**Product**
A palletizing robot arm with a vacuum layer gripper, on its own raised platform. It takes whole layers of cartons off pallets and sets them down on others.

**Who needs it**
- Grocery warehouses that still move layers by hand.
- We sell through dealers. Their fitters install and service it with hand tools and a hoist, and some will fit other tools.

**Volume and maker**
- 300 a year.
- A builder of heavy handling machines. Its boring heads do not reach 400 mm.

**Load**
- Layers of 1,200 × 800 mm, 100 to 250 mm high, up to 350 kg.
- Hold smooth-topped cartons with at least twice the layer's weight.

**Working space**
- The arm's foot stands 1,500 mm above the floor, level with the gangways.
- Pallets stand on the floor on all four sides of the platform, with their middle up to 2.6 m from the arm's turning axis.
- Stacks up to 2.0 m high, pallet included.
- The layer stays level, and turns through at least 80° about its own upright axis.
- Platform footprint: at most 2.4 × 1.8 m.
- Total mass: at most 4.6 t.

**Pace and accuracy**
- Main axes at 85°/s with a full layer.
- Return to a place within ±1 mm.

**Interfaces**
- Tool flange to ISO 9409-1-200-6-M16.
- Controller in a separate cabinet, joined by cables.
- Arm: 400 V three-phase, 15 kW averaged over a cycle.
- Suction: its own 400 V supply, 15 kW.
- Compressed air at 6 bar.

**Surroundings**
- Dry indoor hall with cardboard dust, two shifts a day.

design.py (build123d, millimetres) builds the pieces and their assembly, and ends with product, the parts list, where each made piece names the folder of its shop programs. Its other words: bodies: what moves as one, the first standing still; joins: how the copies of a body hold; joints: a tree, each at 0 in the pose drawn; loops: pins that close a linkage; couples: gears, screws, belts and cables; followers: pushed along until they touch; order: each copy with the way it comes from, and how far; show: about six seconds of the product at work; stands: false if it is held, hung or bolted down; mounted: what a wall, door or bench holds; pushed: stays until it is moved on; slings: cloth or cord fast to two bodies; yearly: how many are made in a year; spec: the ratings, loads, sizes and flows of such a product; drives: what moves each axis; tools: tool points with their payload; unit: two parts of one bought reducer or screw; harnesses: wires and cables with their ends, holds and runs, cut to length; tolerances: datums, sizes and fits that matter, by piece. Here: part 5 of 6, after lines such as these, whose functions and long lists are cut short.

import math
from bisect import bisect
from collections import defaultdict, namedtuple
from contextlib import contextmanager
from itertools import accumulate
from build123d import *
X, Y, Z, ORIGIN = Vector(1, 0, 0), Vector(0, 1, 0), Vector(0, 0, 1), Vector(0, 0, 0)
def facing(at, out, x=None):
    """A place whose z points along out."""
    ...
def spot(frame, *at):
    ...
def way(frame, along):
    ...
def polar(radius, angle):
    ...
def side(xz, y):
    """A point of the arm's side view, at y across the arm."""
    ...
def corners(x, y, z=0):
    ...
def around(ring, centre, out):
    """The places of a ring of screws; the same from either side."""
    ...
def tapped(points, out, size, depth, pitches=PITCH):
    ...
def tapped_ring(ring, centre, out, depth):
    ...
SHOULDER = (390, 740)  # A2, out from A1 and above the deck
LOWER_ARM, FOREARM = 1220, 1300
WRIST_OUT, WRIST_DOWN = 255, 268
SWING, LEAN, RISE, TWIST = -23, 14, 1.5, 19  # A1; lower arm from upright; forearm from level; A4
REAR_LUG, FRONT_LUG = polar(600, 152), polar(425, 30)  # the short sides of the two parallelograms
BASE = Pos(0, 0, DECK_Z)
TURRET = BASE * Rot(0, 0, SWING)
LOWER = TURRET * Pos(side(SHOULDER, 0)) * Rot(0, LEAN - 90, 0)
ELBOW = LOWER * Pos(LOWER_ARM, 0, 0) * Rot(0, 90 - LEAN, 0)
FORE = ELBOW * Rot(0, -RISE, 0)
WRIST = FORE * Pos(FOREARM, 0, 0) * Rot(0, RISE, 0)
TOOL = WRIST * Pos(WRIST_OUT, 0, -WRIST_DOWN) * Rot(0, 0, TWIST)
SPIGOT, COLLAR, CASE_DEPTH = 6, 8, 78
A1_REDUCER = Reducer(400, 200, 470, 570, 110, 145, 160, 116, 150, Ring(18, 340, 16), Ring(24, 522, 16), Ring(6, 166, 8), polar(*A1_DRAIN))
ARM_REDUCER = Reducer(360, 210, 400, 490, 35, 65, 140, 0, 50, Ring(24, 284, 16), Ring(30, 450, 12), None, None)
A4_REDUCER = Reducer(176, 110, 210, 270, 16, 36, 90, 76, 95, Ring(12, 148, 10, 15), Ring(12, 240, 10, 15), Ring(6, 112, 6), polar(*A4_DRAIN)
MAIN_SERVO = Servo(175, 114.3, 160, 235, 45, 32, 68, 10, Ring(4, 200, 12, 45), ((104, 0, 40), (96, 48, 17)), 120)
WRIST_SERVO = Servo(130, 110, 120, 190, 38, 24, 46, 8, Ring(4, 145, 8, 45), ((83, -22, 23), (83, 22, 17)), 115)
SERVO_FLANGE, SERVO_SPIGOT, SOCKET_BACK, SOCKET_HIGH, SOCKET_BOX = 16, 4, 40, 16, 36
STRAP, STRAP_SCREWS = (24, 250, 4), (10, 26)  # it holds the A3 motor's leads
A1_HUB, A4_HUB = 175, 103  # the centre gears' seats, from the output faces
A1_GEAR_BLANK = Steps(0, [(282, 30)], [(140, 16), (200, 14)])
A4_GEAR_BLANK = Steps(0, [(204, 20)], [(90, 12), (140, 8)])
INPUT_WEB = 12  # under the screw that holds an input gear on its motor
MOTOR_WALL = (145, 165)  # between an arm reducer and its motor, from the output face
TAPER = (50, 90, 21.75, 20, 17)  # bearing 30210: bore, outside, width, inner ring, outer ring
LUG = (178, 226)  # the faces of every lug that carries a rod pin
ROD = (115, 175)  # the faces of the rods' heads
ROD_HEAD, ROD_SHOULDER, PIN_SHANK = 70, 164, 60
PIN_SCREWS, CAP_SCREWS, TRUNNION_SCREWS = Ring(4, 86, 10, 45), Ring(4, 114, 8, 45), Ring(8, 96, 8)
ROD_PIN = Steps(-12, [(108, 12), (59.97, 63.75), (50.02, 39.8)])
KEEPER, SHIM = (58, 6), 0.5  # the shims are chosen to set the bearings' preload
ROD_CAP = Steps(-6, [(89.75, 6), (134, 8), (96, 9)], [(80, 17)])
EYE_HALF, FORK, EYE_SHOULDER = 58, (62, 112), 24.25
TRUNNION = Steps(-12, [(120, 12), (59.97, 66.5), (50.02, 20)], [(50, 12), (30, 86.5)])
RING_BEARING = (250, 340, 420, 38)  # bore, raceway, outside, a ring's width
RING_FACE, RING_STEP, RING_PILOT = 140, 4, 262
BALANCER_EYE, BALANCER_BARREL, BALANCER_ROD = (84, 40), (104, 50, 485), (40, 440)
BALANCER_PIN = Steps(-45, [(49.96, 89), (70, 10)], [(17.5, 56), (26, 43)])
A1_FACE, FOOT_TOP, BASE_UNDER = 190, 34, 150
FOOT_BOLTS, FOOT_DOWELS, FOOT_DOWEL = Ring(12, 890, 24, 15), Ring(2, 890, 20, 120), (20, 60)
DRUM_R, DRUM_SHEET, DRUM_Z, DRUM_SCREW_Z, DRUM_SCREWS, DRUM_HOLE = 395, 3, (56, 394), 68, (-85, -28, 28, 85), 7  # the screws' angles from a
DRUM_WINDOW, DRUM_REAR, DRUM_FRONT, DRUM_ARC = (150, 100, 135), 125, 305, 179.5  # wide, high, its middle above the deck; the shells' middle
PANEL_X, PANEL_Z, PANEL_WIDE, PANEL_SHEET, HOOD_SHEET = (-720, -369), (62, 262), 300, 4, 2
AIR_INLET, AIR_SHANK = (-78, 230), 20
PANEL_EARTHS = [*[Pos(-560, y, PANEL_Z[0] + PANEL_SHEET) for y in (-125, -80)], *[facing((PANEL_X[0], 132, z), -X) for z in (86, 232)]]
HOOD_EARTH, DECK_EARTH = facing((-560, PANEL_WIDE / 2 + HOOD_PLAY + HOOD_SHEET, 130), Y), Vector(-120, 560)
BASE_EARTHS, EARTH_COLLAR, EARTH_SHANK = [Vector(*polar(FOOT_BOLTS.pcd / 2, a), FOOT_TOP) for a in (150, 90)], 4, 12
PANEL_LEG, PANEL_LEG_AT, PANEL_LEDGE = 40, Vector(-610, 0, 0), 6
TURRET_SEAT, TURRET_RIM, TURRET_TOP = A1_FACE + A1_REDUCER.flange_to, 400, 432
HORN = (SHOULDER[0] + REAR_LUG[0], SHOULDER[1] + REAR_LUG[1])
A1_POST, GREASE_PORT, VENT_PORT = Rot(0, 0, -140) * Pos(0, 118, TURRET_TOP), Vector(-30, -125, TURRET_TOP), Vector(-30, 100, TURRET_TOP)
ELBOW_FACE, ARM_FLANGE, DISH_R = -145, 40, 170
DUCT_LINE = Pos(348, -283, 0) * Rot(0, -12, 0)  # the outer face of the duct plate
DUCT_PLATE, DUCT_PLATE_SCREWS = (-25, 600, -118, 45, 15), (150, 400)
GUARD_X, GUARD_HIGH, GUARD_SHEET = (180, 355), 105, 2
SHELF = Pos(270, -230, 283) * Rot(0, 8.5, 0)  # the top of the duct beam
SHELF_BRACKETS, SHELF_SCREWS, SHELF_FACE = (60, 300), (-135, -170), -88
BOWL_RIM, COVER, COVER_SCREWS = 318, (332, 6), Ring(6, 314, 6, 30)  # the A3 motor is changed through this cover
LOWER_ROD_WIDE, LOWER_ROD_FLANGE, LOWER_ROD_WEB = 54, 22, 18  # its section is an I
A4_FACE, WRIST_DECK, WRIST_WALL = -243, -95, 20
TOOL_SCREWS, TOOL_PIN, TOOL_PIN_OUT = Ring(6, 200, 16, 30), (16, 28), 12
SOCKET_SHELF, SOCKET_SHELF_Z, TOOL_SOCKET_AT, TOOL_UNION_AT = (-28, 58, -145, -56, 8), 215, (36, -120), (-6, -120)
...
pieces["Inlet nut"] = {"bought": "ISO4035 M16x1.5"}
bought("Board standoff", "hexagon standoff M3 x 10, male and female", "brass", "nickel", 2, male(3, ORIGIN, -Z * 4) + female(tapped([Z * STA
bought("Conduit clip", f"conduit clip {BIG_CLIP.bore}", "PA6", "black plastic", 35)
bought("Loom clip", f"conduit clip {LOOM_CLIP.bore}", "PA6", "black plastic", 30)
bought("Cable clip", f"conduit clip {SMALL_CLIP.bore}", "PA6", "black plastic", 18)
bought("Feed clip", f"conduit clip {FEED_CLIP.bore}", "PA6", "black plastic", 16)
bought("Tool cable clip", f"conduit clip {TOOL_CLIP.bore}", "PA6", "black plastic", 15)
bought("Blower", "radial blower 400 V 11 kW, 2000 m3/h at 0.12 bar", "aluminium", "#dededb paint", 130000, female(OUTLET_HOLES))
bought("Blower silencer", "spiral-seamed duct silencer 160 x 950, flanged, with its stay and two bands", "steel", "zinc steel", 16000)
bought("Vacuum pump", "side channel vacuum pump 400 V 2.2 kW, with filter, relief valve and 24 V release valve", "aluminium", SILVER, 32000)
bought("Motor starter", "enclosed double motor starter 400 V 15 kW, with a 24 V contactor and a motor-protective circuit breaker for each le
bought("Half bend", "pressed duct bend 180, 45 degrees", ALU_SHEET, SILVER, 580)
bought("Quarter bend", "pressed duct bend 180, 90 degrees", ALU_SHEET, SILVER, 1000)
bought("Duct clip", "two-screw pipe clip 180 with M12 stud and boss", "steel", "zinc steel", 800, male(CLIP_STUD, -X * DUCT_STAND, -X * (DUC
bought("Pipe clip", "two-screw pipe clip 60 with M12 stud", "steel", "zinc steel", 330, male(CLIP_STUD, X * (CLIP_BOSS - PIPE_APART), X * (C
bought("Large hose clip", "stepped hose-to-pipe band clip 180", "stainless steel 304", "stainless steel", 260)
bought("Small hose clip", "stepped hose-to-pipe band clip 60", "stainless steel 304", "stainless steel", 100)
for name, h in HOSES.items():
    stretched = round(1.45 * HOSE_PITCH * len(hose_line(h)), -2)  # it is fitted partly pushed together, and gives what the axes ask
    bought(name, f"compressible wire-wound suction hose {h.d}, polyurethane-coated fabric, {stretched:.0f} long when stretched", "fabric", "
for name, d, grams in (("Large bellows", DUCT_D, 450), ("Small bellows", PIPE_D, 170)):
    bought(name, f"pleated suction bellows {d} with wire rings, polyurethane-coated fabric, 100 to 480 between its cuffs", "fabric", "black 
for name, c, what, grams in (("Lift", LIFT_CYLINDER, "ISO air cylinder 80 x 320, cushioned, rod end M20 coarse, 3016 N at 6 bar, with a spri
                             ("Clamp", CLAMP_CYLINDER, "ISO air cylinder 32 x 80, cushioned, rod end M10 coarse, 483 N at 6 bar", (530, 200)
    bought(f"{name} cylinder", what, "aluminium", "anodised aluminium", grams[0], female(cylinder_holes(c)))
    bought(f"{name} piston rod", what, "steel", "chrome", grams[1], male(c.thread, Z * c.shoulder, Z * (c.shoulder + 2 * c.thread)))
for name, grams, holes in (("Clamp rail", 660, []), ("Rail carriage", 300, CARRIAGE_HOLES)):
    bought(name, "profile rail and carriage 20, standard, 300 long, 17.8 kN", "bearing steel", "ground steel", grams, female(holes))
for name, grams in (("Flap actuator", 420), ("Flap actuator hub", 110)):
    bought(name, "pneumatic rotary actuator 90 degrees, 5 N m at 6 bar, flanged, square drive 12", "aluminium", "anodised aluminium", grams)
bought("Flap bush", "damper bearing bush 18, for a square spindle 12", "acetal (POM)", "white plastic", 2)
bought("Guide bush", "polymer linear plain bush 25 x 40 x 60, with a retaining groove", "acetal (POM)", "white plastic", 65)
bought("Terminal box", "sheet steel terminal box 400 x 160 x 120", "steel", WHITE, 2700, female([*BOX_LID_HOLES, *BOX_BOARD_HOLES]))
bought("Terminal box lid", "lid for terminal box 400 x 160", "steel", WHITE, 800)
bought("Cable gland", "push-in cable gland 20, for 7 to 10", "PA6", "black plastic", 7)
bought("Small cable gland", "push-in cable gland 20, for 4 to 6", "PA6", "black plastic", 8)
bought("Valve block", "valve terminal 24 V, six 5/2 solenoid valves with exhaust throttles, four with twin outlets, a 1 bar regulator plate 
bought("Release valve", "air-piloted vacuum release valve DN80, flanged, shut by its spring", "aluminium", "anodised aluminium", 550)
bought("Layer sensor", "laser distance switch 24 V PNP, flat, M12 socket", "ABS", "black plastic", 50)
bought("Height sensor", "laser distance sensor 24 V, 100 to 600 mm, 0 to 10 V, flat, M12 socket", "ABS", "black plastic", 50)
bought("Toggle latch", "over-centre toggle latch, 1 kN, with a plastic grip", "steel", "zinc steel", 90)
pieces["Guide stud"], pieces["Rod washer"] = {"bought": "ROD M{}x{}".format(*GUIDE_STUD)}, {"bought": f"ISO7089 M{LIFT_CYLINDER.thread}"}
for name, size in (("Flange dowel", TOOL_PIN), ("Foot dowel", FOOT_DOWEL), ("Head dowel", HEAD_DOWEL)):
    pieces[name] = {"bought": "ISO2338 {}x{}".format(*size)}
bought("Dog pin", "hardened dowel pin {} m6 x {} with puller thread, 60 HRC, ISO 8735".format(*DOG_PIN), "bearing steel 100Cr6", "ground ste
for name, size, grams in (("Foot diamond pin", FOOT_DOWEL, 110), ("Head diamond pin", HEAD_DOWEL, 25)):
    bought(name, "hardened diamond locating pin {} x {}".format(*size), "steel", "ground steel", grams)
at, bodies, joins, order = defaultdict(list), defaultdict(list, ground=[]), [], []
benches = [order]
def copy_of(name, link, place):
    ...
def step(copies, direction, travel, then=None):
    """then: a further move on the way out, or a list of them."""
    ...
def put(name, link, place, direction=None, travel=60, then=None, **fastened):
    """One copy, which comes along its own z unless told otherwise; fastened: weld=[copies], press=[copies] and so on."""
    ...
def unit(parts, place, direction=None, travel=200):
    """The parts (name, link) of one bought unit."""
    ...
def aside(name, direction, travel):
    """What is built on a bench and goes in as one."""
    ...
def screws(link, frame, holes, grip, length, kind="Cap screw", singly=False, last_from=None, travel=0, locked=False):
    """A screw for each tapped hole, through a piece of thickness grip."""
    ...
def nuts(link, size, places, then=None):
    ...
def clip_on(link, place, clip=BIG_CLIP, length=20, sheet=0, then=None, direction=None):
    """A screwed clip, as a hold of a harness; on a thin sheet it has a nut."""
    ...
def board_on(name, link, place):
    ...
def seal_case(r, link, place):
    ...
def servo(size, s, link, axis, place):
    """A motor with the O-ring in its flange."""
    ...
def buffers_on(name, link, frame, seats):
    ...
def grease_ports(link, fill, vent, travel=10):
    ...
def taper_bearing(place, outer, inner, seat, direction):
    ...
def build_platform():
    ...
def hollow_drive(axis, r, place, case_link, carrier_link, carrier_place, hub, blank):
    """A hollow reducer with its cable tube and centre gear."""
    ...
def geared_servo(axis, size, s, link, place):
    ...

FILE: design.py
def build_base():
    for name, p in zip(("Foot dowel", "Foot diamond pin"), around(FOOT_DOWELS, ORIGIN, Z)):
        put(name, "ground", BASE * facing(p - Z * DECK_FACE, Z, p), press=["Deck-1"])
    with aside("Turret on its base", Z, 60):
        put("Turret", "turret", TURRET)
        with aside("A1 reducer", -Z, 120):
            hollow_drive("A1", A1_REDUCER, TURRET * Pos(0, 0, A1_FACE), "turret", "ground", BASE * Pos(0, 0, A1_FACE), A1_HUB, A1_GEAR_BLANK)
        screws("turret", TURRET, A1_CASE_HOLES, A1_REDUCER.flange_to - A1_REDUCER.flange_from, 60)
        put("Stop dog", "stop dog", TURRET * DOG_AT, -Z, 80)
        put("Dog pin", "turret", TURRET * facing(DOG_PIN_HOLE[0].at, DOG_PIN_HOLE[0].out, Z) * Pos(0, 0, -DOG_PIN_HOLE[0].depth), travel=110, press=["Turret-1"])
        with aside("Base with its drum", -Z, 280):
            put("Base", "ground", BASE)
            buffers_on("A1 buffer", "ground", BASE, A1_BUFFER_SEATS)
            put("Base drum", "ground", BASE, travel=160)
            screws("ground", BASE, drum_holes(DRUM_REAR), DRUM_SHEET, 12)
            put("Drain plug", "ground", BASE * BASE_DRAIN, travel=12)
        screws("ground", BASE * Pos(0, 0, A1_FACE), carrier_holes(A1_REDUCER), A1_FACE - BASE_UNDER, 65)
    screws("ground", Pos(0, 0, DECK_UNDER), DECK_HOLES, FOOT_TOP, 60, "Hexagon bolt", singly=True)
    put("Drum front", "ground", BASE, Vector(*polar(1, DRUM_FRONT)), 450)
    screws("ground", BASE, drum_holes(DRUM_FRONT), DRUM_SHEET, 12)
    step([copy_of("Earth bolt", "ground", BASE * Pos(p)) for p in (*BASE_EARTHS, DECK_EARTH)], Z, 20)
    put("A1 seal", "turret", TURRET * facing(Z * TURRET_TOP, -Z), Z, 20, press=["Turret-1"])
    grease_ports("turret", TURRET * Pos(GREASE_PORT), TURRET * Pos(VENT_PORT))
    geared_servo("A1", "Main", MAIN_SERVO, "turret", MOTORS[0])
    screws("turret", TURRET, A1_MOTOR_HOLES, SERVO_FLANGE, 35, locked=True)
    put("Cable post", "turret", TURRET * A1_POST, travel=20)
    screws("turret", TURRET, POST_HOLES, POST_FOLD.thickness, 20)
    put("Box gasket", "ground", BASE, -X, 100, glue=["Base drum-1"])
    put("Panel leg", "ground", BASE * Pos(PANEL_LEG_AT + Z * DECK_SEAT[2]))
    panel = put("Connector panel", "ground", BASE, -X)
    for place in PANEL_EARTHS:
        put("Earth stud", "ground", BASE * place, travel=20, then=Y * 300, weld=[panel])
    screws("ground", BASE * Pos(PANEL_LEG_AT + Z * DECK_SEAT[2]), PANEL_LEG_HOLES, PANEL_SHEET, 16)
    screws("ground", BASE, PANEL_FOOT_HOLES, PANEL_SHEET, 16)
    sockets.extend(step([copy_of(name, "ground", BASE * p) for name, p in zip(("Panel socket", "Motor socket", "Panel socket", "Mains socket"), SOCKET_PLACES)], -X, 20))
    screws("ground", BASE, SOCKET_HOLES, 4, 8)
    put("Air inlet", "ground", BASE * facing((PANEL_X[0], *AIR_INLET), -X), travel=30)
    put("Inlet nut", "ground", BASE * facing((PANEL_X[0] + PANEL_SHEET, *AIR_INLET), X), travel=26, then=-Y * 150)
    board_on("Battery board", "ground", BASE * BATTERY_BOARD)
    holds["base"] = clip_on("ground", BASE * PANEL_CLIP, LOOM_CLIP, sheet=PANEL_SHEET, then=-Y * 400)


def arm_drive(axis, place, case_link, carrier_link, carrier_place, frame, case_holes, motor_holes, motor):
    """A shoulder or elbow reducer in its housing. The input gear is keyed and screwed to the motor at the bench, and slides in and out with it."""
    with aside(f"{axis} reducer", NEAR, 150):
        step([copy_of("Arm reducer case", case_link, place), copy_of("Arm reducer carrier", carrier_link, carrier_place)], NEAR, 130)
        seal_case(ARM_REDUCER, case_link, place)
    screws(case_link, frame, case_holes, ARM_REDUCER.flange_to - ARM_REDUCER.flange_from, 50)
    with aside(f"{axis} motor", FAR, 260):
        servo("Main", MAIN_SERVO, case_link, axis, motor)
        put("Arm reducer input", f"{axis} rotor", motor * Pos(0, 0, -MOTOR_WALL[1]), NEAR, 70)
        screws(f"{axis} rotor", motor, shaft_hole(MAIN_SERVO), INPUT_WEB, 30, travel=80, locked=True)
        if axis == "A3":
            put("Motor strap", case_link, motor * strap_seat(MAIN_SERVO), travel=80)
            screws(case_link, motor, strap_holes(MAIN_SERVO), STRAP[2], 12)
    screws(case_link, frame, motor_holes, SERVO_FLANGE, 35, locked=True)


def rod_with_bearings(name, place, ends):
    """A levelling rod with a seal and two bearings in each head; ends: (link, the place of its pin)."""
    link, inner_rings = name.lower(), []
    casting = put(name, link, place)
    for other, pin in ends:
        put("Rod seal", link, pin * Pos(0, 0, LUG[1] - ROD[1]), FAR, 20, press=[casting])
        first = pin * Pos(0, 0, LUG[1] - ROD_SHOULDER)
        inner_rings.append([taper_bearing(p, link, other, casting, NEAR) for p in (first, first * Pos(0, 0, 2 * TAPER[2]) * BACKWARD)])
    return inner_rings


def pin_rod(rod_link, rod_frame, x, link, pin, inner_rings):
    put("Rod pin", link, pin, FAR, 110, press=inner_rings)
    screws(link, pin, tapped_ring(PIN_SCREWS, ORIGIN, -Z, 0), -ROD_PIN.start, 30)
    clamped = LUG[1] - ROD_SHOULDER + TAPER[2] + TAPER[3]
    put("Keeper plate", link, pin * Pos(0, 0, clamped), travel=15)
    screws(link, pin, PIN_TIP_HOLE, clamped - PIN_TIP + KEEPER[1], 30, "Hexagon bolt")
    cap = rod_frame * facing((x, ROD[0], 0), -Y)
    put("Cap shim", rod_link, cap, travel=15)
    put("Rod cap", rod_link, cap * Pos(0, 0, SHIM), travel=15)
    screws(rod_link, cap, tapped_ring(CAP_SCREWS, ORIGIN, Z, 0), ROD_CAP.outside[1][1] + SHIM, 25)


def build_wrist():
    housing = put("Wrist housing", "wrist", WRIST)
    with aside("A4 reducer", -Z, 130):
        hollow_drive("A4", A4_REDUCER, WRIST * Pos(WRIST_OUT, 0, A4_FACE), "wrist", "gripper", TOOL * Pos(0, 0, FLANGE_THICK), A4_HUB, A4_GEAR_BLANK)
    screws("wrist", WRIST, A4_CASE_HOLES, A4_REDUCER.flange_to - A4_REDUCER.flange_from, 40)
    flange = put("Tool flange", "gripper", TOOL, -Z, 20)
    screws("gripper", TOOL * Pos(0, 0, FLANGE_THICK), carrier_holes(A4_REDUCER), FLANGE_THICK - FLANGE_SINK, 30)
    put("Flange dowel", "gripper", TOOL * Pos(TOOL_PIN_AT - Z * TOOL_PIN_OUT), -Z, 20, press=[flange])
    put("Drain plug", "gripper", TOOL * FLANGE_DRAIN, travel=12)
    put("A4 seal", "wrist", WRIST * facing(A4_AT + Z * WRIST_DECK, -Z), Z, 20, press=[housing])
    grease_ports("wrist", WRIST * Pos(WRIST_GREASE), WRIST * Pos(WRIST_VENT), 200)
    geared_servo("A4", "Wrist", WRIST_SERVO, "wrist", MOTORS[3])
    screws("wrist", WRIST, A4_MOTOR_HOLES, SERVO_FLANGE, 30, locked=True)
    with aside("Hose guide with its shelf", Z, 160):
        guide = put("Hose guide", "wrist", WRIST * Pos(A4_AT + Z * WRIST_DECK))
        put("Socket shelf", "wrist", SHELF_TOP * Pos(0, 0, -SOCKET_SHELF[4]), NEAR, weld=[guide])
        put("Tool socket", "wrist", SHELF_TOP * Pos(*TOOL_SOCKET_AT), travel=20)
        put("Air inlet", "wrist", SHELF_TOP * Pos(*TOOL_UNION_AT), travel=30)
    screws("wrist", WRIST, HOSE_GUIDE_HOLES, GUIDE_FOLD.thickness, 16, last_from=way(WRIST, -X * 200), travel=168)

def build_arm():
    shoulder, elbow = LOWER * facing(ORIGIN, Y), LOWER * facing(ELBOW_AT, Y)
    horn_pin, rear_pin, front_pin, wrist_pin = (f * facing(side(xz, LUG[1]), -Y) for f, xz in ((TURRET, HORN), (ELBOW, REAR_LUG), (ELBOW, FRONT_LUG), (WRIST, FRONT_LUG)))
    arm_drive("A2", TURRET * facing(side(SHOULDER, 0), Y), "turret", "lower arm", shoulder, TURRET, A2_CASE_HOLES, A2_MOTOR_HOLES, MOTORS[1])
    buffers_on("A2 buffer", "turret", TURRET, A2_BUFFER_SEATS)
    grease_ports("turret", *(TURRET * facing(p, Y) for p in A2_PORT_SEATS), 90)
    arm = put("Lower arm", "lower arm", LOWER, NEAR, 40)
    screws("lower arm", shoulder, carrier_holes(ARM_REDUCER), ARM_FLANGE, 65)
    with aside("Forearm with its drive", FAR, 60):
        forearm = put("Forearm", "forearm", FORE)
        arm_drive("A3", FORE * facing(Y * ELBOW_FACE, Y), "forearm", "lower arm", elbow, FORE, A3_CASE_HOLES, A3_MOTOR_HOLES, MOTORS[2])
        buffers_on("A3 buffer", "forearm", FORE, A3_BUFFER_SEATS)
        buffers_on("Level buffer", "forearm", FORE, LEVEL_BUFFER_SEATS)
        grease_ports("forearm", *(FORE * p for p in A3_PORT_SEATS))
        ring = ELBOW * facing(Y * RING_FACE, Y)
        step([copy_of("Elbow bearing inner ring", "forearm", FORE * facing(Y * RING_FACE, Y)), copy_of("Elbow bearing outer ring", "elbow plate", ring)], FAR, 290)
        screws("forearm", FORE, RING_INNER_HOLES, RING_BEARING[3] - 11, 45)
        wrist_rings = []
        for out in (-Y, Y):
            wrist_rings.append(taper_bearing(WRIST * facing(out * EYE_SHOULDER, out), "forearm", "wrist", forearm, way(WRIST, out)))
            put("Wrist seal", "forearm", WRIST * facing(out * (EYE_HALF - 1), -out), way(WRIST, out), 20, press=[forearm])
    screws("lower arm", elbow, carrier_holes(ARM_REDUCER), ARM_FLANGE, 65)
    put("Reducer end cap", "lower arm", elbow * BACKWARD * Pos(0, 0, SPIGOT), travel=80, press=[arm])
    with aside("Elbow plate with the upper rod", FAR, 220):
        upper_rings = rod_with_bearings("Upper rod", UPPER_ROD, [("elbow plate", front_pin), ("wrist", wrist_pin)])
        put("Elbow plate", "elbow plate", ELBOW, FAR)
        put("Level block", "elbow plate", ELBOW * LEVEL_BLOCK_AT, travel=20)
        screws("elbow plate", ELBOW * LEVEL_BLOCK_AT, LEVEL_BLOCK_HOLES, LUG[1] - LUG[0], 80)
        pin_rod("upper rod", UPPER_ROD, 0, "elbow plate", front_pin, upper_rings[0])
    screws("elbow plate", ring, RING_OUTER_HOLES, 38, 55)
    with aside("Wrist", way(WRIST, Vector(0.8, 0, -0.6)), 220):
        build_wrist()
    for out, holes, inner_ring in zip((-Y, Y), TRUNNION_HOLES, wrist_rings):
        put("Trunnion shim", "wrist", WRIST * facing(out * FORK[1], out), travel=95)
        trunnion = put("Wrist trunnion", "wrist", WRIST * facing(out * (FORK[1] + SHIM), -out), way(WRIST, out), 95, press=[inner_ring])
        screws("wrist", WRIST, holes, SHIM - TRUNNION.start, 25)
        put("Trunnion plug", "wrist", WRIST * facing(out * (FORK[1] + SHIM), out), travel=25, press=[trunnion])
    pin_rod("upper rod", UPPER_ROD, FOREARM, "wrist", wrist_pin, upper_rings[1])
    with aside("Lower rod with its bearings", way(TURRET, -X), 200):
        lower_rings = rod_with_bearings("Lower rod", LOWER_ROD, [("turret", horn_pin), ("elbow plate", rear_pin)])
    pin_rod("lower rod", LOWER_ROD, 0, "turret", horn_pin, lower_rings[0])
    pin_rod("lower rod", LOWER_ROD, LOWER_ARM, "elbow plate", rear_pin, lower_rings[1])
    step([copy_of(name, link, Location(Plane(eye, x_dir=BALANCER_WAY, z_dir=BALANCER_WAY.cross(FAR)))) for name, link, eye in
          (("Balancer cylinder", "balancer", BALANCER_EYES[0]), ("Balancer rod", "balancer rod", BALANCER_EYES[1]))], NEAR, 120)
    for link, frame, hole in (("turret", TURRET, TAIL_HOLE), ("lower arm", LOWER, CRANK_HOLE)):
        put("Balancer pin", link, frame * facing(hole[0].at + Y * BALANCER_PIN.start, -Y), travel=70)
        screws(link, frame, hole, BALANCER_PIN.inside[0][1], 80)


def duct_in_clips(name, link, place, clips, pipe, pipe_place):
    held = [put("Duct clip", link, place * Pos(0, 0, z), way(place, X), 15) for z in clips]
    small = put("Pipe clip", link, place * Pos(PIPE_APART, 0, clips[1]), way(place, X), 15)
    put(pipe, link, pipe_place, travel=260, clamp=[small])
    return put(name, link, place, travel=600, clamp=held)


def build_suction_line():
    put("Blower carrier", "turret", TURRET, way(TURRET, -X), 620)
    screws("turret", TURRET, CARRIER_HOLES, CARRIER_PLATE, 45)
    step([copy_of("Blower", "turret", TURRET * Pos(BLOWER_AT))], Z, 20, way(TURRET, -X * 800))
    screws("turret", TURRET, BLOWER_HOLES, 12, 30, singly=True, last_from=way(TURRET, X * 350))
    duct = duct_in_clips("Long duct", "turret", LOW_DUCT, TURRET_CLIPS, "Short pipe", LOW_PIPE)
    for name, place in (("Quarter bend", LOW_BEND), ("Quarter bend", RISER_BEND), ("Riser duct", RISER)):
        duct = put(name, "turret", place, weld=[duct])
    put("Blower silencer", "turret", TURRET * Pos(BLOWER_AT) * Pos(*SILENCER_AT, VOLUTE_Z[1]))
    screws("turret", TURRET * Pos(BLOWER_AT), OUTLET_HOLES, 8, 16, singly=True)
    put("Vacuum pump", "turret", TURRET * Pos(PUMP_AT))
    screws("turret", TURRET, PUMP_HOLES, 12, 30, singly=True)
    put("Motor starter", "turret", TURRET * Pos(CABINET_AT))
    screws("turret", TURRET, CABINET_HOLES, 4, 20)
    put("Duct plate", "lower arm", LOWER * DUCT_LINE, NEAR)
    screws("lower arm", LOWER, DUCT_PAD_HOLES, DUCT_PLATE[4], 35)
    put("Conduit guard", "lower arm", LOWER * DUCT_LINE, NEAR)
    screws("lower arm", LOWER * DUCT_LINE, GUARD_HOLES, GUARD_SHEET, 12)
    duct_in_clips("Long duct", "lower arm", MID_DUCT, ARM_CLIPS, "Short pipe", MID_PIPE)
    brackets = [FORE * SHELF * Pos(x, 0, 0) for x in SHELF_BRACKETS]
    step([copy_of("Duct bracket", "forearm", p) for p in brackets], NEAR, 30)
    screws("forearm", FORE, SHELF_HOLES, BRACKET[1], 25)
    put("Duct beam", "forearm", FORE * SHELF * facing((BEAM_START, 0, -DUCT_BEAM[0] / 2), X, Z), Z)
    for bracket in brackets:
        screws("forearm", bracket, DUCT_BRACKET_HOLES, DUCT_BEAM[0], 60)
    duct = duct_in_clips("Short duct", "forearm", HIGH_DUCT, TOP_CLIPS, "Long pipe", HIGH_PIPE)
    for place in (REAR_BEND, FRONT_BEND):
        put("Half bend", "forearm", place, weld=[duct])
    holds.update({"carrier": clip_on("turret", TURRET * CARRIER_CLIP), "horn": clip_on("turret", TURRET * HORN_CLIP, FEED_CLIP), "plate": clip_on("elbow plate", ELBOW * ELBOW_CLIP, FEED_CLIP),
                  "arm foot": clip_on("lower arm", LOWER * DUCT_LINE * ARM_CONDUIT_CLIPS[0]), "arm head": clip_on("lower arm", LOWER * DUCT_LINE * ARM_CONDUIT_CLIPS[1]),
                  "bracket": clip_on("forearm", brackets[0] * BRACKET_CLIP, length=16), "forearm": clip_on("forearm", FORE * FOREARM_CLIP_AT), "wrist": clip_on("wrist", WRIST * WRIST_CLIP_AT)})


def build_hood():
    """The welded frame of the gripper."""
    lid = put("Hood lid", "gripper", TOOL * Pos(0, 0, LID_UNDER))
    for k, s in enumerate(SIDES):
        put(f"{SIDE_NAMES[k % 2]} rim bar", "gripper", TOOL * s * facing((-RIM_BAR[0] / 2, -RIM_LENGTHS[k % 2] / 2, STRIP_Z), Y), -Z, weld=[lid])
        put("Cylinder bracket", "gripper", TOOL * s * CYLINDER, Z, weld=[lid])
    cheeks = [put("Tower cheek", "gripper", TOOL * facing((x, 0, LID_Z), X), Z, weld=[lid]) for x in (-TOWER_X - TOWER_PLATE, TOWER_X)]
    webs = [put("Tower web", "gripper", TOOL * facing(out * TOWER_WEB_Y + Z * LID_Z, out, Z.cross(out)), Z, 360, weld=[lid, *cheeks]) for out in (-Y, Y)]
    head = put("Head plate", "gripper", TOOL * Pos(0, 0, HEAD_Z), weld=cheeks + webs)
    put("Cylinder saddle", "gripper", TOOL, -Z, weld=[lid])
    put("Outrigger", "gripper", TOOL * facing(Y * OUTRIGGER_Y, -Y), way(TOOL, X), weld=[cheeks[1]])
    trunk = put("Inlet trunk", "gripper", TRUNK, weld=[lid])
    cover = put("Inlet cover", "gripper", TOOL * Pos(*INLET_AT, LID_Z + INLET[2]), weld=[trunk])
    put("Inlet spigot", "gripper", INLET_TOP, weld=[cover])
    put("Feed stub", "gripper", TOOL * Pos(*STUB_AT, LID_UNDER - BEND_TAIL), travel=70, weld=[lid])
    for place in BLOCKS:
        put("Beam block", "gripper", place, Z, weld=[lid])
    feet = [TOOL * Pos(p + Z * GUIDE_Z) * Rot(0, 0, 180 * (p.Y > 0)) for p in GUIDES]
    guides = [put("Guide tube", "gripper", foot, travel=540, glue=[lid, head]) for foot in feet]
    for foot, guide in zip(feet, guides):
        for z in (GUIDE_SPREAD, 0):
            put("Guide bush", "gripper", foot * Pos(0, 0, z), -Z, z + 70)
        screws("gripper", foot, GUIDE_TUBE_HOLES, 0, 8)
        put("Guide cap", "gripper", foot * Pos(0, 0, GUIDE_TUBE[2]), travel=15, glue=[guide])


def build_flap():
    link = "vacuum flap"
    for out in (Y, -Y):
        step([copy_of("Flap bush", link, TRUNK * facing(out * FLAP[1] / 2 + Z * FLAP_Z, out))], way(TOOL, -out), 20, -Z * 260)
    put("Flap spindle", link, TRUNK * SPINDLE_AT, way(TOOL, -Y), 240)
    blade = TRUNK * facing(Z * (FLAP_Z - SPINDLE[1] / 2), -Z)
    with aside("Flap with its seal", -Z, 260):
        put("Flap seal", link, blade * Pos(0, 0, FLAP[2]), glue=[put("Vacuum flap", link, blade)])
    screws(link, TRUNK * SPINDLE_AT, FLAP_SPINDLE_HOLES, FLAP[2], 12, travel=260)
    unit([("Flap actuator", "gripper"), ("Flap actuator hub", link)], TRUNK * ACTUATOR_AT)
    screws("gripper", TRUNK, ACTUATOR_HOLES, 6, 10)
    step([copy_of("Release valve", "gripper", TRUNK * RELEASE_AT)], way(TOOL, X), 10, Z * 350)
    screws("gripper", TRUNK, RELEASE_HOLES, 6, 10, last_from=Z * 350, travel=RELEASE_VALVE[1] + 6)
    mouth = TOOL * facing((*INLET_AT, LID_UNDER), -Z)
    with aside("Bellows flange with its spigot", -Z, 60):
        put("Bellows spigot", "gripper", mouth, weld=[put("Bellows flange", "gripper", mouth)])
    screws("gripper", TOOL * Pos(0, 0, LID_UNDER), BELLOWS_FLANGE_HOLES, BELLOWS_FLANGE[1], 12)


def build_suction_plate():
    link, under = "suction plate", PLATE_TOP - COVER_SHEET
    floor, deck = TOOL * Pos(0, 0, under - PLATE_DEEP), TOOL * Pos(0, 0, under - PLENUM)
    top = put("Cover sheet", link, TOOL * Pos(0, 0, under))
    put("Hub plate", link, TOOL * Pos(0, 0, PLATE_TOP), weld=[top])
    put("Bellows spigot", link, TOOL * Pos(*INLET_AT, PLATE_TOP), weld=[top])
    walls = [put("Feed tube", link, deck * Pos(*STUB_AT), travel=80, weld=[top]), *[put("Nut tube", link, floor * Pos(p), -Z, weld=[top]) for p in LIFTS],
             *[put("Plate rib", link, deck * facing(Y * (y + SUCTION_RIM / 2), -Y), -Z, 130, weld=[top]) for y in RIBS_Y]]
    half = [(size - SUCTION_RIM) / 2 for size in SUCTION]
    rims = [put("Long plate rim", link, floor * facing((-SUCTION[0] / 2, k * half[1], PLATE_DEEP / 2), X, Z), -Z, weld=[top]) for k in (-1, 1)]
    rims += [put("Short plate rim", link, floor * facing((k * half[0], SUCTION_RIM - SUCTION[1] / 2, PLATE_DEEP / 2), Y, Z), way(TOOL, X * k), weld=[top, *rims, *walls[-len(RIBS_Y):]]) for k in (-1, 1)]
    seats = put("Seat sheet", link, deck * Pos(0, 0, -SUCTION_SHEET), -Z, weld=walls + rims)
    for name, places, z, how in (("Sheet post", SHEET_POSTS, -SHEET_GAP, "weld"), ("Cell tube", CELL_TUBES, 0, "glue")):  # all welding comes before the first glue
        joins.extend([copy, seats, how] for copy in step([copy_of(name, link, floor * Pos(p + Z * z)) for p in places], -Z, 60))
    step([copy_of("Guide stud", link, TOOL * Pos(p + Z * (PLATE_TOP + GUIDE_STUD[1]))) for p in GUIDES], Z, 30)
    step([copy_of("Guide rod", link, TOOL * Pos(p + Z * (HUB_Z - ROD_SEAT[1]))) for p in GUIDES], Z, 30)
    step([copy_of("Rod washer", link, TOOL * Pos(p + Z * (PLATE_TOP + FLOAT_BUSH.outside[1][1]))) for p in LIFTS], Z, 30)


def hose_on(name, d, start, end, then=None):
    copy = copy_of(name, start.body, start.place)
    for mouth in (start, end):
        put("Large hose clip" if d == DUCT_D else "Small hose clip", mouth.body, mouth.place * Pos(0, 0, -CUFF) * Rot(0, 0, 45), travel=50, then=then, clamp=[mouth.copy, copy])
        joins.append([copy, mouth.copy, "press"])
    benches[-1].append({"put": [copy], "in_place": "threaded"})
    if start.body != end.body:
        slings.append([copy, start.body, end.body])


def build_lift():
    """The plate goes up onto the two piston rods; its nuts are tightened from below, with a spanner on each rod, before its floor and the curtains go on."""
    with aside("Suction plate", -Z, 660):
        build_suction_plate()
    link, floor = "suction plate", TOOL * Pos(0, 0, PLATE_TOP - COVER_SHEET - PLATE_DEEP - SHEET_GAP)
    step([copy_of("Float bush", link, TOOL * Pos(p + Z * PLATE_TOP)) for p in LIFTS], -Z, 450)
    nuts(link, LIFT_CYLINDER.thread, [TOOL * facing(p + Z * (PLATE_TOP + FLOAT_BUSH.start), -Z) for p in LIFTS], -Z * 450)
    with aside("Suction sheet with its foam", -Z, 400):
        sheet = put("Suction sheet", link, floor * Pos(0, 0, -SUCTION_SHEET))
        put("Sheet gasket", link, floor, glue=[sheet])
        put("Suction foam", link, floor * Pos(0, 0, -SUCTION_SHEET - FOAM), -Z, glue=[sheet])
    screws(link, floor, tapped(SHEET_POSTS, -Z, 6, 0), SUCTION_SHEET, 12)
    for name, d, xy, upper, lower in (("Large bellows", DUCT_D, INLET_AT, "Bellows spigot-1", "Bellows spigot-2"), ("Small bellows", PIPE_D, STUB_AT, "Feed stub-1", "Feed tube-1")):
        hose_on(name, d, Mouth(TOOL * facing((*xy, LID_UNDER - BEND_TAIL), -Z, -X), upper, "gripper"), Mouth(TOOL * Pos(*xy, PLATE_TOP + BEND_TAIL), lower, "suction plate"), way(TOOL, (-480, math.copysign(480, xy[1]), 0)))


def build_clamp(k):
    frame, link, long = TOOL * SIDES[k], CLAMPS[k], k % 2
    out, size, cylinder = way(frame, X), SIDE_NAMES[long], frame * CYLINDER
    step([copy_of("Clamp rail", "gripper", frame * Pos(RAIL_X, 0, -RAIL_SEAT[1]))], Z, 3, out * 330)
    screws("gripper", TOOL * Pos(0, 0, LID_UNDER), RAIL_HOLES[5 * k:5 * k + 5], RAIL[2] - 8.5, 16)
    for x in CARRIAGES_X:
        put("Rail carriage", link, frame * Pos(x, 0, -RAIL_SEAT[1]), out, 240)
    step([copy_of("Clamp cylinder", "gripper", cylinder), copy_of("Clamp piston rod", link, cylinder * Pos(0, 0, CLAMP_CYLINDER.stroke))], -out, 22, Z * 60)
    screws("gripper", cylinder, cylinder_holes(CLAMP_CYLINDER), LUG_PLATE, 20)
    lug = cylinder * Pos(0, 0, CLAMP_CYLINDER.stroke + CLAMP_CYLINDER.shoulder)
    with aside(link.capitalize(), out, 260):
        slide = put("Slide plate", link, frame * Pos(0, 0, SLIDE_Z))
        put("Slide lug", link, lug, Z, weld=[slide])
        ladder = put("Clamp ladder", link, frame, out, 200, weld=[slide])
        brace = put(f"{size} wing", link, frame * WING_AT, -out, weld=[ladder])
        put(f"{size} clamp bar", link, frame * facing((BAR_X, -BAR_LENGTHS[long] / 2, BAR_Z), Y), -out, weld=[brace])
        put("Layer sensor", link, frame * SENSOR_AT, out, 20)
        screws(link, frame * WING_AT, SENSOR_HOLES, SENSOR[1], 25)
        holds[f"{link} head"], holds[f"{link} side"] = (clip_on(link, frame * p, SMALL_CLIP, sheet=LADDER_SHEET, then=-out * 250) for p in LADDER_CLIPS)
    for x in CARRIAGES_X:
        screws(link, frame * Pos(x, 0, -RAIL_SEAT[1]), CARRIAGE_HOLES, SLIDE_PLATE, 25)
    nuts(link, CLAMP_CYLINDER.thread, [lug * Pos(0, 0, LUG_PLATE)])


def build_curtain(k):
    frame, link, long = TOOL * SIDES[k], CLAMPS[k], k % 2
    size = SIDE_NAMES[long]
    slings.append([put(f"{size} curtain", "gripper", frame, -Z, 20), "gripper", link])
    for holder, x, z, outward, length in (("gripper", 0, STRIP_Z, X, 16), (link, BAR_X - BAR[0] / 2, BAR_Z, -X, 12)):
        place = frame * facing(Vector(x, 0, z) + outward * CURTAIN, outward)
        strip = put(f"{size} strip", holder, place, travel=10)
        screws(holder, frame, tapped([(x, y, z) for y in strip_screws(long)], outward, 6, 0), CURTAIN + STRIP[1], length)
    put(f"{size} pad", link, place * Pos(0, 0, STRIP[1]), travel=10, glue=[strip])


def build_beams():
    for name, k in (("far beam", 1), ("near beam", -1)):
        place = TOOL * facing((-k * BEAM_LENGTH / 2, k * BEAM_Y, LID_Z + 1.5 * BEAM), X * k, Z)
        beam = put("Hood beam", "gripper", place, Z)
        holds[name] = clip_on("gripper", place * BEAM_CLIPS[0], SMALL_CLIP, 16)
    holds["across beam"] = clip_on("gripper", place * BEAM_CLIPS[1], SMALL_CLIP, 16)
    for x in BOX_FEET:  # welded to their beam at the bench, before it is painted
        put("Box foot", "gripper", BOX_PLACE * Pos(x, 0, -BOX_FOOT[2]), weld=[beam])
    for place in BLOCKS:
        screws("gripper", place, tapped([h.at for h in BEAM_BLOCK_HOLES], X, 10, 0), BEAM_WALL, 25, travel=110)
        nuts("gripper", 10, [place * facing(h.at - X * BEAM_WALL, -X) for h in BEAM_BLOCK_HOLES])


def build_gripper():
    adapter = TOOL * Pos(0, 0, -ADAPTER[2])
    with aside("Adapter", -Z, 30):
        seat = put("Adapter plate", "gripper", adapter)
        put("Centring ring", "gripper", adapter, travel=30, press=[seat])
        for name, p in zip(("Head dowel", "Head diamond pin"), HEAD_DOWELS):
            put(name, "gripper", TOOL * facing(p, -Z, p), travel=30, press=[seat])
    screws("gripper", TOOL, TOOL_HOLES, ADAPTER[2], 45)
    with aside("Gripper", -Z, 150):
        build_hood()
        put("Height sensor", "gripper", TOOL * HEIGHT_SENSOR, Z, 30)
        screws("gripper", TOOL * Pos(0, 0, LID_UNDER), HEIGHT_SENSOR_HOLES, SENSOR[1], 30)
        for k in range(4):
            build_clamp(k)
        for lift in LIFT_PLACES:
            unit([("Lift cylinder", "gripper"), ("Lift piston rod", "suction plate")], lift, Z, 660)
            screws("gripper", lift, cylinder_holes(LIFT_CYLINDER), SADDLE[2], 25)
        step([copy_of("Valve block", "gripper", VALVE_PLACE)], Z, 150, way(TOOL, -X * 560))
        screws("gripper", TOOL * Pos(0, 0, LID_UNDER), VALVE_BLOCK_HOLES, 8, 16, last_from=way(TOOL, -X * 560), travel=160)
        build_flap()
        build_lift()
        for k in (0, 2, 1, 3):
            build_curtain(k)
        step([copy_of("Toggle latch", "gripper", TOOL * place) for place in LATCH_PLACES], Z, 45)
        screws("gripper", TOOL * Pos(0, 0, LID_UNDER), LATCH_HOLES, 3, 12)
        build_beams()
    for hole in ADAPTER_SCREW_HOLES:
        out = way(TOOL, Y * math.copysign(1, hole.at.Y))
        screws("gripper", adapter, [hole], HEAD_SEAT.at.Z, 40, "Hexagon bolt", travel=200, last_from=[out * 75, Z * 100, out * 600])
    holds["tower"] = clip_on("gripper", TOOL * Pos(0, 0, HEAD_Z) * HEAD_CLIP, TOOL_CLIP, direction=way(TOOL, -Y))
    box = put("Terminal box", "gripper", BOX_PLACE)
    screws("gripper", BOX_PLACE, tapped([X * x for x in BOX_FEET], Z, 8, 0), BOX_WALL, 16)
    for name, (point, out) in BOX_ENTRIES.items():
        place = BOX_PLACE * facing(point, out)
        holds[f"{name} gland"] = {"by": put("Small cable gland" if name in ("valve", "height", "left") else "Cable gland", "gripper", place, travel=12, press=[box]), "at": spot(place, Z * 4), "along": way(place, Z)}
    board_on("Gripper board", "gripper", BOX_PLACE * BOX_BOARD)


def build_hoses_and_covers():
    for name, h in HOSES.items():
        hose_on(name, h.d, h.start, h.end)
    put("Elbow cover", "elbow plate", ELBOW * facing(Y * BOWL_RIM, Y))
    screws("elbow plate", ELBOW, COVER_HOLES, COVER[1], 16)
    put("Terminal box lid", "gripper", BOX_PLACE, way(TOOL, -Y), 30)
    screws("gripper", BOX_PLACE, BOX_LID_HOLES, 6, 16)
    hood = put("Connector hood", "ground", BASE, -X, 340)
    put("Earth stud", "ground", BASE * HOOD_EARTH, travel=20, weld=[hood])
    screws("ground", BASE, HOOD_HOLES, HOOD_SHEET, 6)


NEAR, FAR = way(TURRET, -Y), way(TURRET, Y)
LOWER_ROD, UPPER_ROD = TURRET * Pos(side(HORN, 0)) * Rot(0, LEAN - 90, 0), ELBOW * Pos(side(FRONT_LUG, 0)) * Rot(0, -RISE, 0)
MOTORS = [TURRET * facing(A1_MOTOR, Z, -X), TURRET * facing(side(SHOULDER, MOTOR_WALL[1]), Y, -X), FORE * facing(A3_MOTOR, Y), WRIST * facing(A4_MOTOR, Z)]
BALANCER_EYES = [spot(frame, hole[0].at - Y * (2 + BALANCER_EYE[1] / 2 - BALANCER_PIN.start)) for frame, hole in ((TURRET, TAIL_HOLE), (LOWER, CRANK_HOLE))]
SHELF_TOP = WRIST * Pos(A4_AT + Z * (WRIST_DECK + SOCKET_SHELF_Z))
BALANCER_WAY = (BALANCER_EYES[1] - BALANCER_EYES[0]).normalized()
CYLINDER, LIFT_PLACES = facing(CYLINDER_AT, X, -Z), [TOOL * facing(p + Z * LIFT_Z, -Z, -Y) for p in LIFTS]
BOX_PLACE, VALVE_PLACE, TRUNK = TOOL * Pos(BOX_AT), TOOL * Pos(VALVE_BLOCK_AT), TOOL * Pos(*INLET_AT, LID_Z)
BLOCKS = [TOOL * facing(p, X * -p.X, Z) for p in corners(BEAM_LENGTH / 2, BEAM_Y, LID_Z + BEAM / 2)]
CLAMPS, SIDE_NAMES = ("outer clamp", "far clamp", "inner clamp", "near clamp"), ("Short", "Long")
holds, slings, sockets = {}, [], []
build_platform()
build_base()
build_arm()
build_suction_line()
build_gripper()
build_hoses_and_covers()

for size in ("M8x25", "M12x50", "M16x65"):  # their heads are painted with the arm
    pieces[f"Cap screw {size}"]["finish"] = YELLOW


# ================================================================ Wiring
# The controller stands in a cabinet of its own, with the fuses of every rail, the servo drivers, the brake outputs and the stop circuit that cuts drivers and brakes.
# Rails at the base's sockets:
#   X1  3 x 400 V from four servo drivers (A1 to A3 27 A, A4 8 A), and four 24 V brake outputs (1.5 A): six single cores to each motor; its frame's earth contact goes to a stud
#   X2  5 V, 1 A, and four serial encoder inputs: one cable to each encoder; the battery board backs them up with 3.6 V
#   X3  24 V, 1 A, six valve outputs, five switch inputs and one for the plate's height: two cables to the tool socket on the wrist, with air at 6 bar beside them; outputs to the pump's release valve and the starter's two contactors
#   X4  3 x 400 V, 24.5 A, to the motor starter, and from there to blower (20 A) and vacuum pump (4.5 A); its earth core goes to a stud
# Straps bond the panel to its hood and the base, and the base to the deck. Outside the base, all single cores run in conduit or insulating sleeve.
# The loom is laid untwisted with A1 at 0, and twists over the 0.66 m that lie along the axis: 280 degrees a metre. So it has only single cores, and cables under 6 mm.
harnesses = []


def end(copy, by, frame, point, out, **more):
    return {"on": copy, "by": by, "at": spot(frame, point), "out": way(frame, out), **{word: way(frame, v) if isinstance(v, Vector) else v for word, v in more.items()}}


def earth(name, number, out):
    """A ring lug on an earth stud or bolt; out is in the product's frame."""
    place = at[name][number - 1]
    return {"on": f"{name}-{number}", "by": "ring M6", "at": spot(place, Z * EARTH_COLLAR), "out": out, "row": way(place, Z)}


def hold(frame, point, along, **by):
    """A tie, or with no more words a loose breakout."""
    return {**by, "at": spot(frame, point), "along": way(frame, Vector(along).normalized())}


def led(frame, *points):
    return [spot(frame, p) for p in points]


def cable(kind, d, start, to, nets, amps, first_pin=1, pins=None):
    colours = ("brown", "black", "grey", "blue", "white", "red", "green", "yellow", "pink", "violet", "orange", "white-green", "brown-green", "white-yellow")
    cores = [[net, str(first_pin + k), str(pins[k] if pins else k + 1), "green-yellow" if net == "PE" else colours[k], load] for k, (net, load) in enumerate(zip(nets, amps))]
    return {"kind": kind, "d": d, "from": start, "to": to, "cores": cores}


def single_cores(start, to, nets, mm2, amps, first_pin=1, to_pin=1):
    colours = ("brown", "black", "grey", "green-yellow", "red", "white")
    return [[net, f"{start}.{first_pin + k}", f"{to}.{to_pin + k}", f"{mm2} mm2 flex PTFE 600 V {colours[to_pin + k - 1]}", amps * (net != "PE")] for k, net in enumerate(nets)]


def phases(name):
    return [f"{name} U", f"{name} V", f"{name} W", "PE"]


def covered(cover, *via):
    return {"via": via, "cover": cover}


def wire_arm():
    ends = {f"X{n}": end(socket, "lead", BASE * place, -Z * 8, -Z, row=Y, pitch=2.8) for socket, place, n in zip(sockets, SOCKET_PLACES, (2, 1, 3, 4))}
    ends.update(earth=earth("Earth stud", 1, -X), frame=earth("Earth stud", 2, -X), pump=end("Vacuum pump-1", "M12 2", TURRET * Pos(PUMP_AT), (0, -70, 505), -Y, fitted_in_place=True))
    ends.update(air=end("Air inlet-1", "fitting", BASE, (PANEL_X[0] + AIR_SHANK, *AIR_INLET), X), union=end("Air inlet-2", "fitting", SHELF_TOP, (*TOOL_UNION_AT, -AIR_SHANK), -Z),
                battery={"board": "Battery board-1", "ref": "J1"}, tool=end("Tool socket-1", "M23 16", SHELF_TOP, (*TOOL_SOCKET_AT, TOOL_SOCKET.start), -Z, fitted_in_place=True),
                starter=end("Motor starter-1", "M40 4", STARTER, (-60, -CABINET[1] / 2, 330), -Y, fitted_in_place=True),
                contactors=end("Motor starter-1", "M12 3", STARTER, (CABINET[0] / 2, -120, 330), X, fitted_in_place=True))
    cables = [cable("7x0.25 robot cable", 5.9, "X3", "tool", TOOL_NETS[:7], TOOL_AMPS[:7]), cable("7x0.25 robot cable", 5.9, "X3", "tool", TOOL_NETS[7:], TOOL_AMPS[7:], 8, range(8, 15)),
              cable("2x0.5 robot cable", 5, "X3", "pump", ["pump valve", "pump valve return"], (0.3, 0.3), 15), {**AIR_HOSE, "from": "air", "to": "union"},
              cable("3x0.25 robot cable", 4.5, "X3", "contactors", ["blower on", "pump on", "contactor return"], (0.1, 0.1, 0.2), 17)]
    wires = [[net, f"X2.{21 + k}", f"battery.{k + 1}", f"AWG24 {colour}", 0.1] for k, (net, colour) in enumerate((("+5V", "red"), ("GND", "black"), ("BAT_LOW", "white")))]
    wires += [["PE", "X4.4", "earth.1", EARTH_WIRE, 0], ["PE", "X1.25", "frame.1", EARTH_WIRE, 0], *single_cores("X4", "starter", phases("mains"), 10, 24.5)]
    for k, motor in enumerate(MOTORS):
        axis, s, housing, plug, mm2, amps = f"A{k + 1}", *((MAIN_SERVO, f"Main servo housing-{k + 1}", "M40 6", 10, 27) if k < 3 else (WRIST_SERVO, "Wrist servo housing-1", "M23 6", 1.5, 8))
        ends[f"{axis} power"] = end(housing, plug, motor, servo_socket(s, 0), Z, fitted_in_place=True)
        ends[f"{axis} encoder"] = end(housing, "M17 5", motor, servo_socket(s, 1), Z, fitted_in_place=True)
        wires += single_cores("X1", f"{axis} power", phases(axis), mm2, amps, 6 * k + 1) + single_cores("X1", f"{axis} power", (f"{axis} brake", f"{axis} brake return"), 0.75, 1.5, 6 * k + 5, 5)
        cables.append(cable("5x0.25 screened twisted-pair robot cable", 5.7, "X2", f"{axis} encoder", ["+5V", "GND", f"{axis} D+", f"{axis} D-", f"VBAT{k + 1}"], (0.2, 0.2, 0.01, 0.01, 0.01), 5 * k + 1))
        wires.append([f"VBAT{k + 1}", f"X2.{5 * k + 5}", f"battery.{k + 4}", "AWG24 orange", 0.01])
    grips = {name: holds[name] for name in ("base", "carrier", "arm foot", "arm head", "bracket", "forearm", "wrist", "horn", "plate")}
    grips.update({"post": hold(TURRET, (0, 0, 775), Z, tie="Cable post-1"), "window": hold(TURRET, (-40, 200, 770), (0, 1, -0.8)),
                  "A3": hold(MOTORS[2] * strap_seat(MAIN_SERVO), (0, STRAP[1] - 12, -10), Y, tie="Motor strap-1"), "A1": hold(TURRET, (-170, 0, 880), -X), "A2": hold(TURRET, (110, 450, 700), (0.5, 1, 0)), "A4": hold(WRIST, (455, -130, 235), (0.1, 1, 0.6)),
                  **{name: hold(LOWER_ROD * place, (0, LOWER_ROD_WIDE / 2 + 8, 9), X, tie="Lower rod-1") for name, place in zip(("rod foot", "rod head"), ROD_TIES)}})
    runs = [covered("ties", "X1", 230, "base"), covered("ties", "X2", 255, "base"), covered("ties", "X3", 235, "base"), covered("ties", "X4", 265, "base"), ["X4", 175, "earth"],
            ["X1", 210, "frame"], ["air", 275, "base"], ["battery", 195, "base"],
            covered("sleeve", "base", 1290, *led(BASE, (-390, 0, 118), (-240, 0, 85), (-110, 0, 55), (-20, 0, 110), (0, 0, 200), (0, 0, 440)), "post"),
            covered("sleeve", "post", 250, *led(TURRET, (-50, 0, 875)), "A1"), covered("sleeve", "A1", 210, "A1 power"), ["A1", 245, "A1 encoder"],
            covered("sleeve", "post", 680, *led(TURRET, (-80, 30, 920), (-300, 70, 890), (-410, 160, 800)), "starter"),
            covered("sleeve", "post", 315, *led(TURRET, (-20, 75, 870)), "window"),
            ["window", 415, *led(TURRET, (-45, 310, 760), (-58, 380, 910)), "pump"], ["window", 310, *led(TURRET, (-60, 310, 740)), "contactors"],
            covered("sleeve", "window", 325, *led(TURRET, (20, 320, 700)), "A2"),
            covered("sleeve", "A2", 295, *led(TURRET, (220, 545, 730)), "A2 power"), ["A2", 315, *led(TURRET, (220, 520, 770)), "A2 encoder"],
            covered(FEED_CONDUIT, "window", 580, *led(TURRET, (-60, 320, 630), (-170, 300, 610)), "horn", 670, *led(TURRET, (-190, 290, 1000), (-200, 220, 1220)), "rod foot",
                    526, "rod head", 820, *led(ELBOW, (-670, 320, 160), (-500, 340, 320)), "plate"),
            covered(FEED_CONDUIT, "plate", 895, *led(ELBOW, (60, 340, 350), (150, 540, 200), (110, 540, 60)), "A3"), covered("sleeve", "A3", 105, "A3 power"), ["A3", 160, "A3 encoder"],
            covered("sleeve", "post", 765, *led(TURRET, (-25, -60, 870), (-50, -125, 750), (-50, -145, 570), (-55, -250, 490)), "carrier"),
            covered(BIG_CONDUIT, "carrier", 810, *led(TURRET, (330, -330, 560), (480, -320, 800)), "arm foot", 590, "arm head",
                    930, *led(ELBOW, (-170, -290, -20), (-70, -270, 190), (130, -245, 235)), "bracket", 660, "forearm", 765, *led(WRIST, (-150, -160, -70), (50, -195, -75)), "wrist"),
            covered("sleeve", "wrist", 455, *led(WRIST, (380, -205, -10), (445, -200, 130)), "A4"), covered("sleeve", "A4", 175, "A4 power"), ["A4", 220, "A4 encoder"],
            ["wrist", 360, *led(WRIST, (330, -190, -50), (350, -140, -25), (290, -118, -10)), "union"], ["wrist", 250, *led(WRIST, (325, -190, -50), (345, -148, -35), (305, -120, -20)), "tool"]]
    harnesses.append({"name": "Arm loom", "after": "Gripper board-1", "ends": ends, "holds": grips, "runs": runs, "wires": wires, "cables": cables})


def lead(name, first, last, via, line, after="Gripper board-1", grips=None):
    """One cable or hose between two units."""
    harnesses.append({"name": name, "after": after, "ends": {"a": first, "b": last}, "holds": grips or {}, "runs": [["a", *via, "b"]], "cables": [{**line, "from": "a", "to": "b"}]})


def air_line(name, port, last, points, out=Z):
    """A hose from the valve block; points are measured from the lid."""
    lead(name, end("Valve block-1", "fitting", VALVE_PLACE, port, out), last, [AIR_LINES[name], *led(TOOL * Pos(0, 0, LID_Z), *points)], {"kind": "PU hose 6x4 blue", "d": 6}, "Release valve-1")


def wire_units():
    lead("Blower lead", end("Motor starter-1", "M23 4", STARTER, (-60, -CABINET[1] / 2, 60), -Y), end("Blower-1", "M23 4", TURRET * Pos(BLOWER_AT), (65, -188, 330), X),
         [1070, *led(TURRET, (-390, -100, 470), (-370, -380, 480), (-390, -455, 680))], cable("4x4 cable", 12, "a", "b", phases("blower"), (20, 20, 20, 0)))
    lead("Pump lead", end("Motor starter-1", "M17 4", STARTER, (CABINET[0] / 2, -130, 80), X), end("Vacuum pump-1", "M17 4", TURRET * Pos(PUMP_AT), (0, -138, 130), -Z),
         [215], cable("4x1.5 cable", 8, "a", "b", phases("pump"), (4.5, 4.5, 4.5, 0)))
    for k, (name, kind, d, amps, radius, turns, length) in enumerate((("Data cable", "24x0.25 screened cable", 16, 16, 205, 3, 3930), ("Motor cable", "12x10+12x1.5 screened cable", 36, 40, 320, 2, 4165))):
        # They lead to the controller; their spare length lies coiled on the deck.
        coil = [Vector(*COIL_AT, DECK_SEAT[2] + d / 2 + 1 + max(0, 110 - 36 * n)) + Vector(*polar(radius - 1.1 * d * n / 8, 180 + 45 * n)) for n in range(8 * turns + 1)]
        lead(name, end(sockets[k], "heavy-duty 24", BASE * SOCKET_PLACES[k], Z * 28, Z, row=Y, amps=amps), {"by": "open", "at": spot(BASE, coil[-1]), "out": Y},
             [length, *led(BASE, *coil[:-1])], {"kind": kind, "d": d}, "Connector hood-1")


def wire_bonds():
    outward = [Vector(p.X, p.Y).normalized() for p in BASE_EARTHS]
    for name, first, last, via in (("Base bond", earth("Earth stud", 3, Y), earth("Earth bolt", 1, outward[0]), [435, *led(BASE, (-620, 270, 45))]),
                                   ("Deck bond", earth("Earth bolt", 2, outward[1]), earth("Earth bolt", 3, X), [180]),
                                   ("Hood bond", earth("Earth stud", 4, Y), earth("Earth stud", 5, -X), [245, *led(BASE, (-690, 205, 185))])):
        harnesses.append({"name": name, "ends": {"a": first, "b": last}, "runs": [["a", *via, "b"]], "wires": [["PE", "a.1", "b.1", EARTH_WIRE, 0]]})


def wire_gripper():
    down_a4 = led(WRIST, (WRIST_OUT, 0, 120), (WRIST_OUT, 0, -100), (WRIST_OUT, 0, -270))
    lead("Tool lead", end("Tool socket-1", "M23 16", SHELF_TOP, (*TOOL_SOCKET_AT, 25), Z), {"board": "Gripper board-1", "ref": "J1", "fitted_in_place": True},
         [1100, *led(WRIST, (278, -60, 300)), *down_a4, *led(TOOL, (-60, -10, -85), (-108, -60, -65)), "tower", 64, "gland", 210, *led(BOX_PLACE, (-75, -25, 115))],
         cable("14x0.25 screened robot cable", 8, "a", "b", TOOL_NETS, TOOL_AMPS), grips={"tower": holds["tower"], "gland": holds["tool gland"]})
    lead("Tool air", end("Air inlet-2", "fitting", SHELF_TOP, (*TOOL_UNION_AT, 22), Z), end("Valve block-1", "fitting", VALVE_PLACE, valve_port(SOLENOIDS, 1), Z),
         [1140, *led(WRIST, (245, -60, 285)), *down_a4], AIR_HOSE)
    lead("Valve cable", {"board": "Gripper board-1", "ref": "J2"}, end("Valve block-1", "M12 12", VALVE_PLACE, valve_port(SOLENOIDS, 0), Z, fitted_in_place=True),
         [210, *led(BOX_PLACE, (50, -25, 75)), "gland", 335, *led(TOOL, (72, -110, -165), (60, -22, -175))],
         cable("9x0.14 cable", 5.5, "a", "b", [*(f"COIL{k}" for k in range(1, 7)), "V24", "S5", "GND"], [0.05] * 6 + [0.3, 0.01, 0.03]), grips={"gland": holds["valve gland"]})
    lead("Height lead", {"board": "Gripper board-1", "ref": "J4"}, end("Height sensor-1", "M12 4", TOOL * HEIGHT_SENSOR, (0, 11, 38), Z, fitted_in_place=True),
         [200, *led(BOX_PLACE, (85, -25, 65)), "gland", 545, *led(TOOL, (105, -135, -230), (120, -30, -270), (200, 30, -320))],
         cable("3x0.25 screened cable", 4.5, "a", "b", ("V24", "GND", "HEIGHT"), (0.04, 0.04, 0.01), pins=(1, 3, 4)), grips={"gland": holds["height gland"]})
    ways = [[(10, 0, 170), (120, 0, 170), (215, -55, 160), (275, -165, 110)], [(-90, 70, 170), (-70, 160, 140), (60, 175, 135), (160, 200, 110)],
            [(-140, 25, 165), (-240, 110, 140), (-300, 170, 90)], [(-90, -90, 150), (-110, -160, 130), (-160, -200, 100)]]
    for k, (port, job) in enumerate((("rear", "open"), ("front", "shut"))):
        for n, (name, valve, twin, points) in enumerate(zip(CLAMPS, (4, 1, 0, 1), (0, 1, 0, -1), ways)):  # the two long clamps share a valve
            air_line(f"Air to {name}, {port}", valve_port(valve, k, twin), end(f"Clamp cylinder-{n + 1}", "fitting", TOOL * SIDES[n] * CYLINDER, cylinder_port(CLAMP_CYLINDER, k), -Y), [Vector(p) + Z * 9 * k for p in points])
        for n, (name, hand) in enumerate((("near lift", -1), ("far lift", 1))):
            points = [(40, 4 * hand, 135), LIFT_HOSE_HOLES[n] + Z * 40, LIFT_HOSE_HOLES[n] - Z * 30] if k else [(0, 24 * hand, 220), (100, 25 * hand, 260)]
            air_line(f"Air to {name}, {port}", valve_port(5, k, hand), end(f"Lift cylinder-{n + 1}", "fitting", LIFT_PLACES[n], cylinder_port(LIFT_CYLINDER, k), -Y), points)
        air_line(f"Air to {job} the flap", valve_port(3, k, k), end("Flap actuator-1", "fitting", TRUNK * ACTUATOR_AT, actuator_port(k), X), [(-130, 20 * k - 10, 200)])
    for n, (name, hand) in enumerate((("near", -1), ("far", 1))):
        air_line(f"Air to {name} rod lock", valve_port(2, 1, hand), end(f"Lift cylinder-{n + 1}", "fitting", LIFT_PLACES[n], (0, LIFT_CYLINDER.square / 2, -LIFT_CYLINDER.lock / 2), Y),
                 [(-98, 45 * hand, 135), LOCK_HOSE_HOLES[n] + Z * 40, LOCK_HOSE_HOLES[n] - Z * 30])
    air_line("Air to the release valve", valve_port(3, 1, -1), end("Release valve-1", "fitting", TRUNK * RELEASE_AT, (0, RELEASE_VALVE[0] / 4, 0.8 * RELEASE_VALVE[1]), Y), [(-130, -30, 215), (-230, -70, 205)])
    air_line("Vacuum switch hose", (1 - VALVE_BLOCK[0] / 2, 0, 62), end("Inlet trunk-1", "fitting", TRUNK, GAUGE_PORT, X), [(-235, -15, 90), (-215, -55, 140)], -X)
    ends, grips, cables = {"board": {"board": "Gripper board-1", "ref": "J3"}}, {name: holds[name] for name in ("left gland", "right gland", "near beam", "far beam", "across beam")}, []
    grips["outrigger"] = hold(TOOL, (232, OUTRIGGER_Y - 5, -22), X, tie="Outrigger-1")
    grips["loop"] = hold(TOOL * SIDES[1] * LADDER_CLIPS[0], (-45, 0, SMALL_CLIP.height), X)
    runs = [["board", 260, *led(BOX_PLACE, (-60, -20, 50)), "left gland", 215, "near beam"], ["board", 230, *led(BOX_PLACE, (80, -20, 50)), "right gland"],
            ["right gland", 700, *led(TOOL, (290, -170, -170), (250, 150, -200)), "far beam"], ["right gland", 255, *led(TOOL, (320, -230, -170)), "across beam"],
            ["right gland", 590, *led(TOOL, (275, -200, -90), (215, -60, -12), (180, 90, -10)), "outrigger"],
            covered(SMALL_CONDUIT, "far beam", 590, *led(TOOL, (610, 260, -130), (765, 205, -170)), "outer clamp head"),
            covered(BIG_CONDUIT, "outrigger", 1095, *led(TOOL, (350, 200, 10), (250, 360, 100), (-60, 545, 20)), "loop"), ["loop", 45, "far clamp head"],
            covered(SMALL_CONDUIT, "near beam", 610, *led(TOOL, (-610, -260, -110), (-765, -205, -160)), "inner clamp head"),
            covered(SMALL_CONDUIT, "across beam", 505, *led(TOOL, (310, -450, -150), (215, -595, -190)), "near clamp head")]
    for k, name in enumerate(CLAMPS):
        ends[name] = end(f"Layer sensor-{k + 1}", "M12 4", TOOL * SIDES[k] * SENSOR_AT, (0, 11, 38), Z, fitted_in_place=True)
        grips.update({f"{name} {clip}": holds[f"{name} {clip}"] for clip in ("head", "side")})
        grips[f"{name} tie"] = hold(TOOL * SIDES[k], (105, LADDER_WIDE / 2 + 12, LADDER_SLOTS[-1]), -Z, tie=f"Clamp ladder-{k + 1}")
        runs += [covered(SMALL_CONDUIT, f"{name} head", 263, f"{name} side", 208, f"{name} tie"), [f"{name} tie", 185, name]]
        cables.append(cable("3x0.25 robot cable", 4.5, "board", name, ("V24", "GND", f"S{k + 1}"), (0.04, 0.04, 0.01), 3 * k + 1, (1, 3, 4)))
    harnesses.append({"name": "Sensor loom", "after": "Gripper board-1", "ends": ends, "holds": grips, "runs": runs, "cables": cables})


STARTER, COIL_AT = TURRET * Pos(CABINET_AT), (-930, -130)
BIG_CONDUIT, FEED_CONDUIT, SMALL_CONDUIT, EARTH_WIRE = "conduit 32", "conduit 20", "conduit 17", "10 mm2 flex green-yellow"
AIR_HOSE = {"kind": "PU hose 8x6 blue", "d": 8}
TOOL_NETS, TOOL_AMPS = ["+24V", "GND", *(f"Y{k}" for k in range(1, 7)), *(f"S{k}" for k in range(1, 6)), "HEIGHT"], [0.6] * 2 + [0.01] * 12
AIR_LINES = {"Air to open the flap": 395, "Air to shut the flap": 395, "Air to the release valve": 435, "Vacuum switch hose": 245, "Air to near rod lock": 420, "Air to far rod lock": 410,
             **{f"Air to {name}, {port}": length for name, lengths in zip((*CLAMPS, "near lift", "far lift"), ((610, 755), (610, 650), (445, 575), (385, 455), (380, 440), (380, 445)))
                for port, length in zip(("rear", "front"), lengths)}}
wire_arm()
wire_units()
wire_bonds()
wire_gripper()
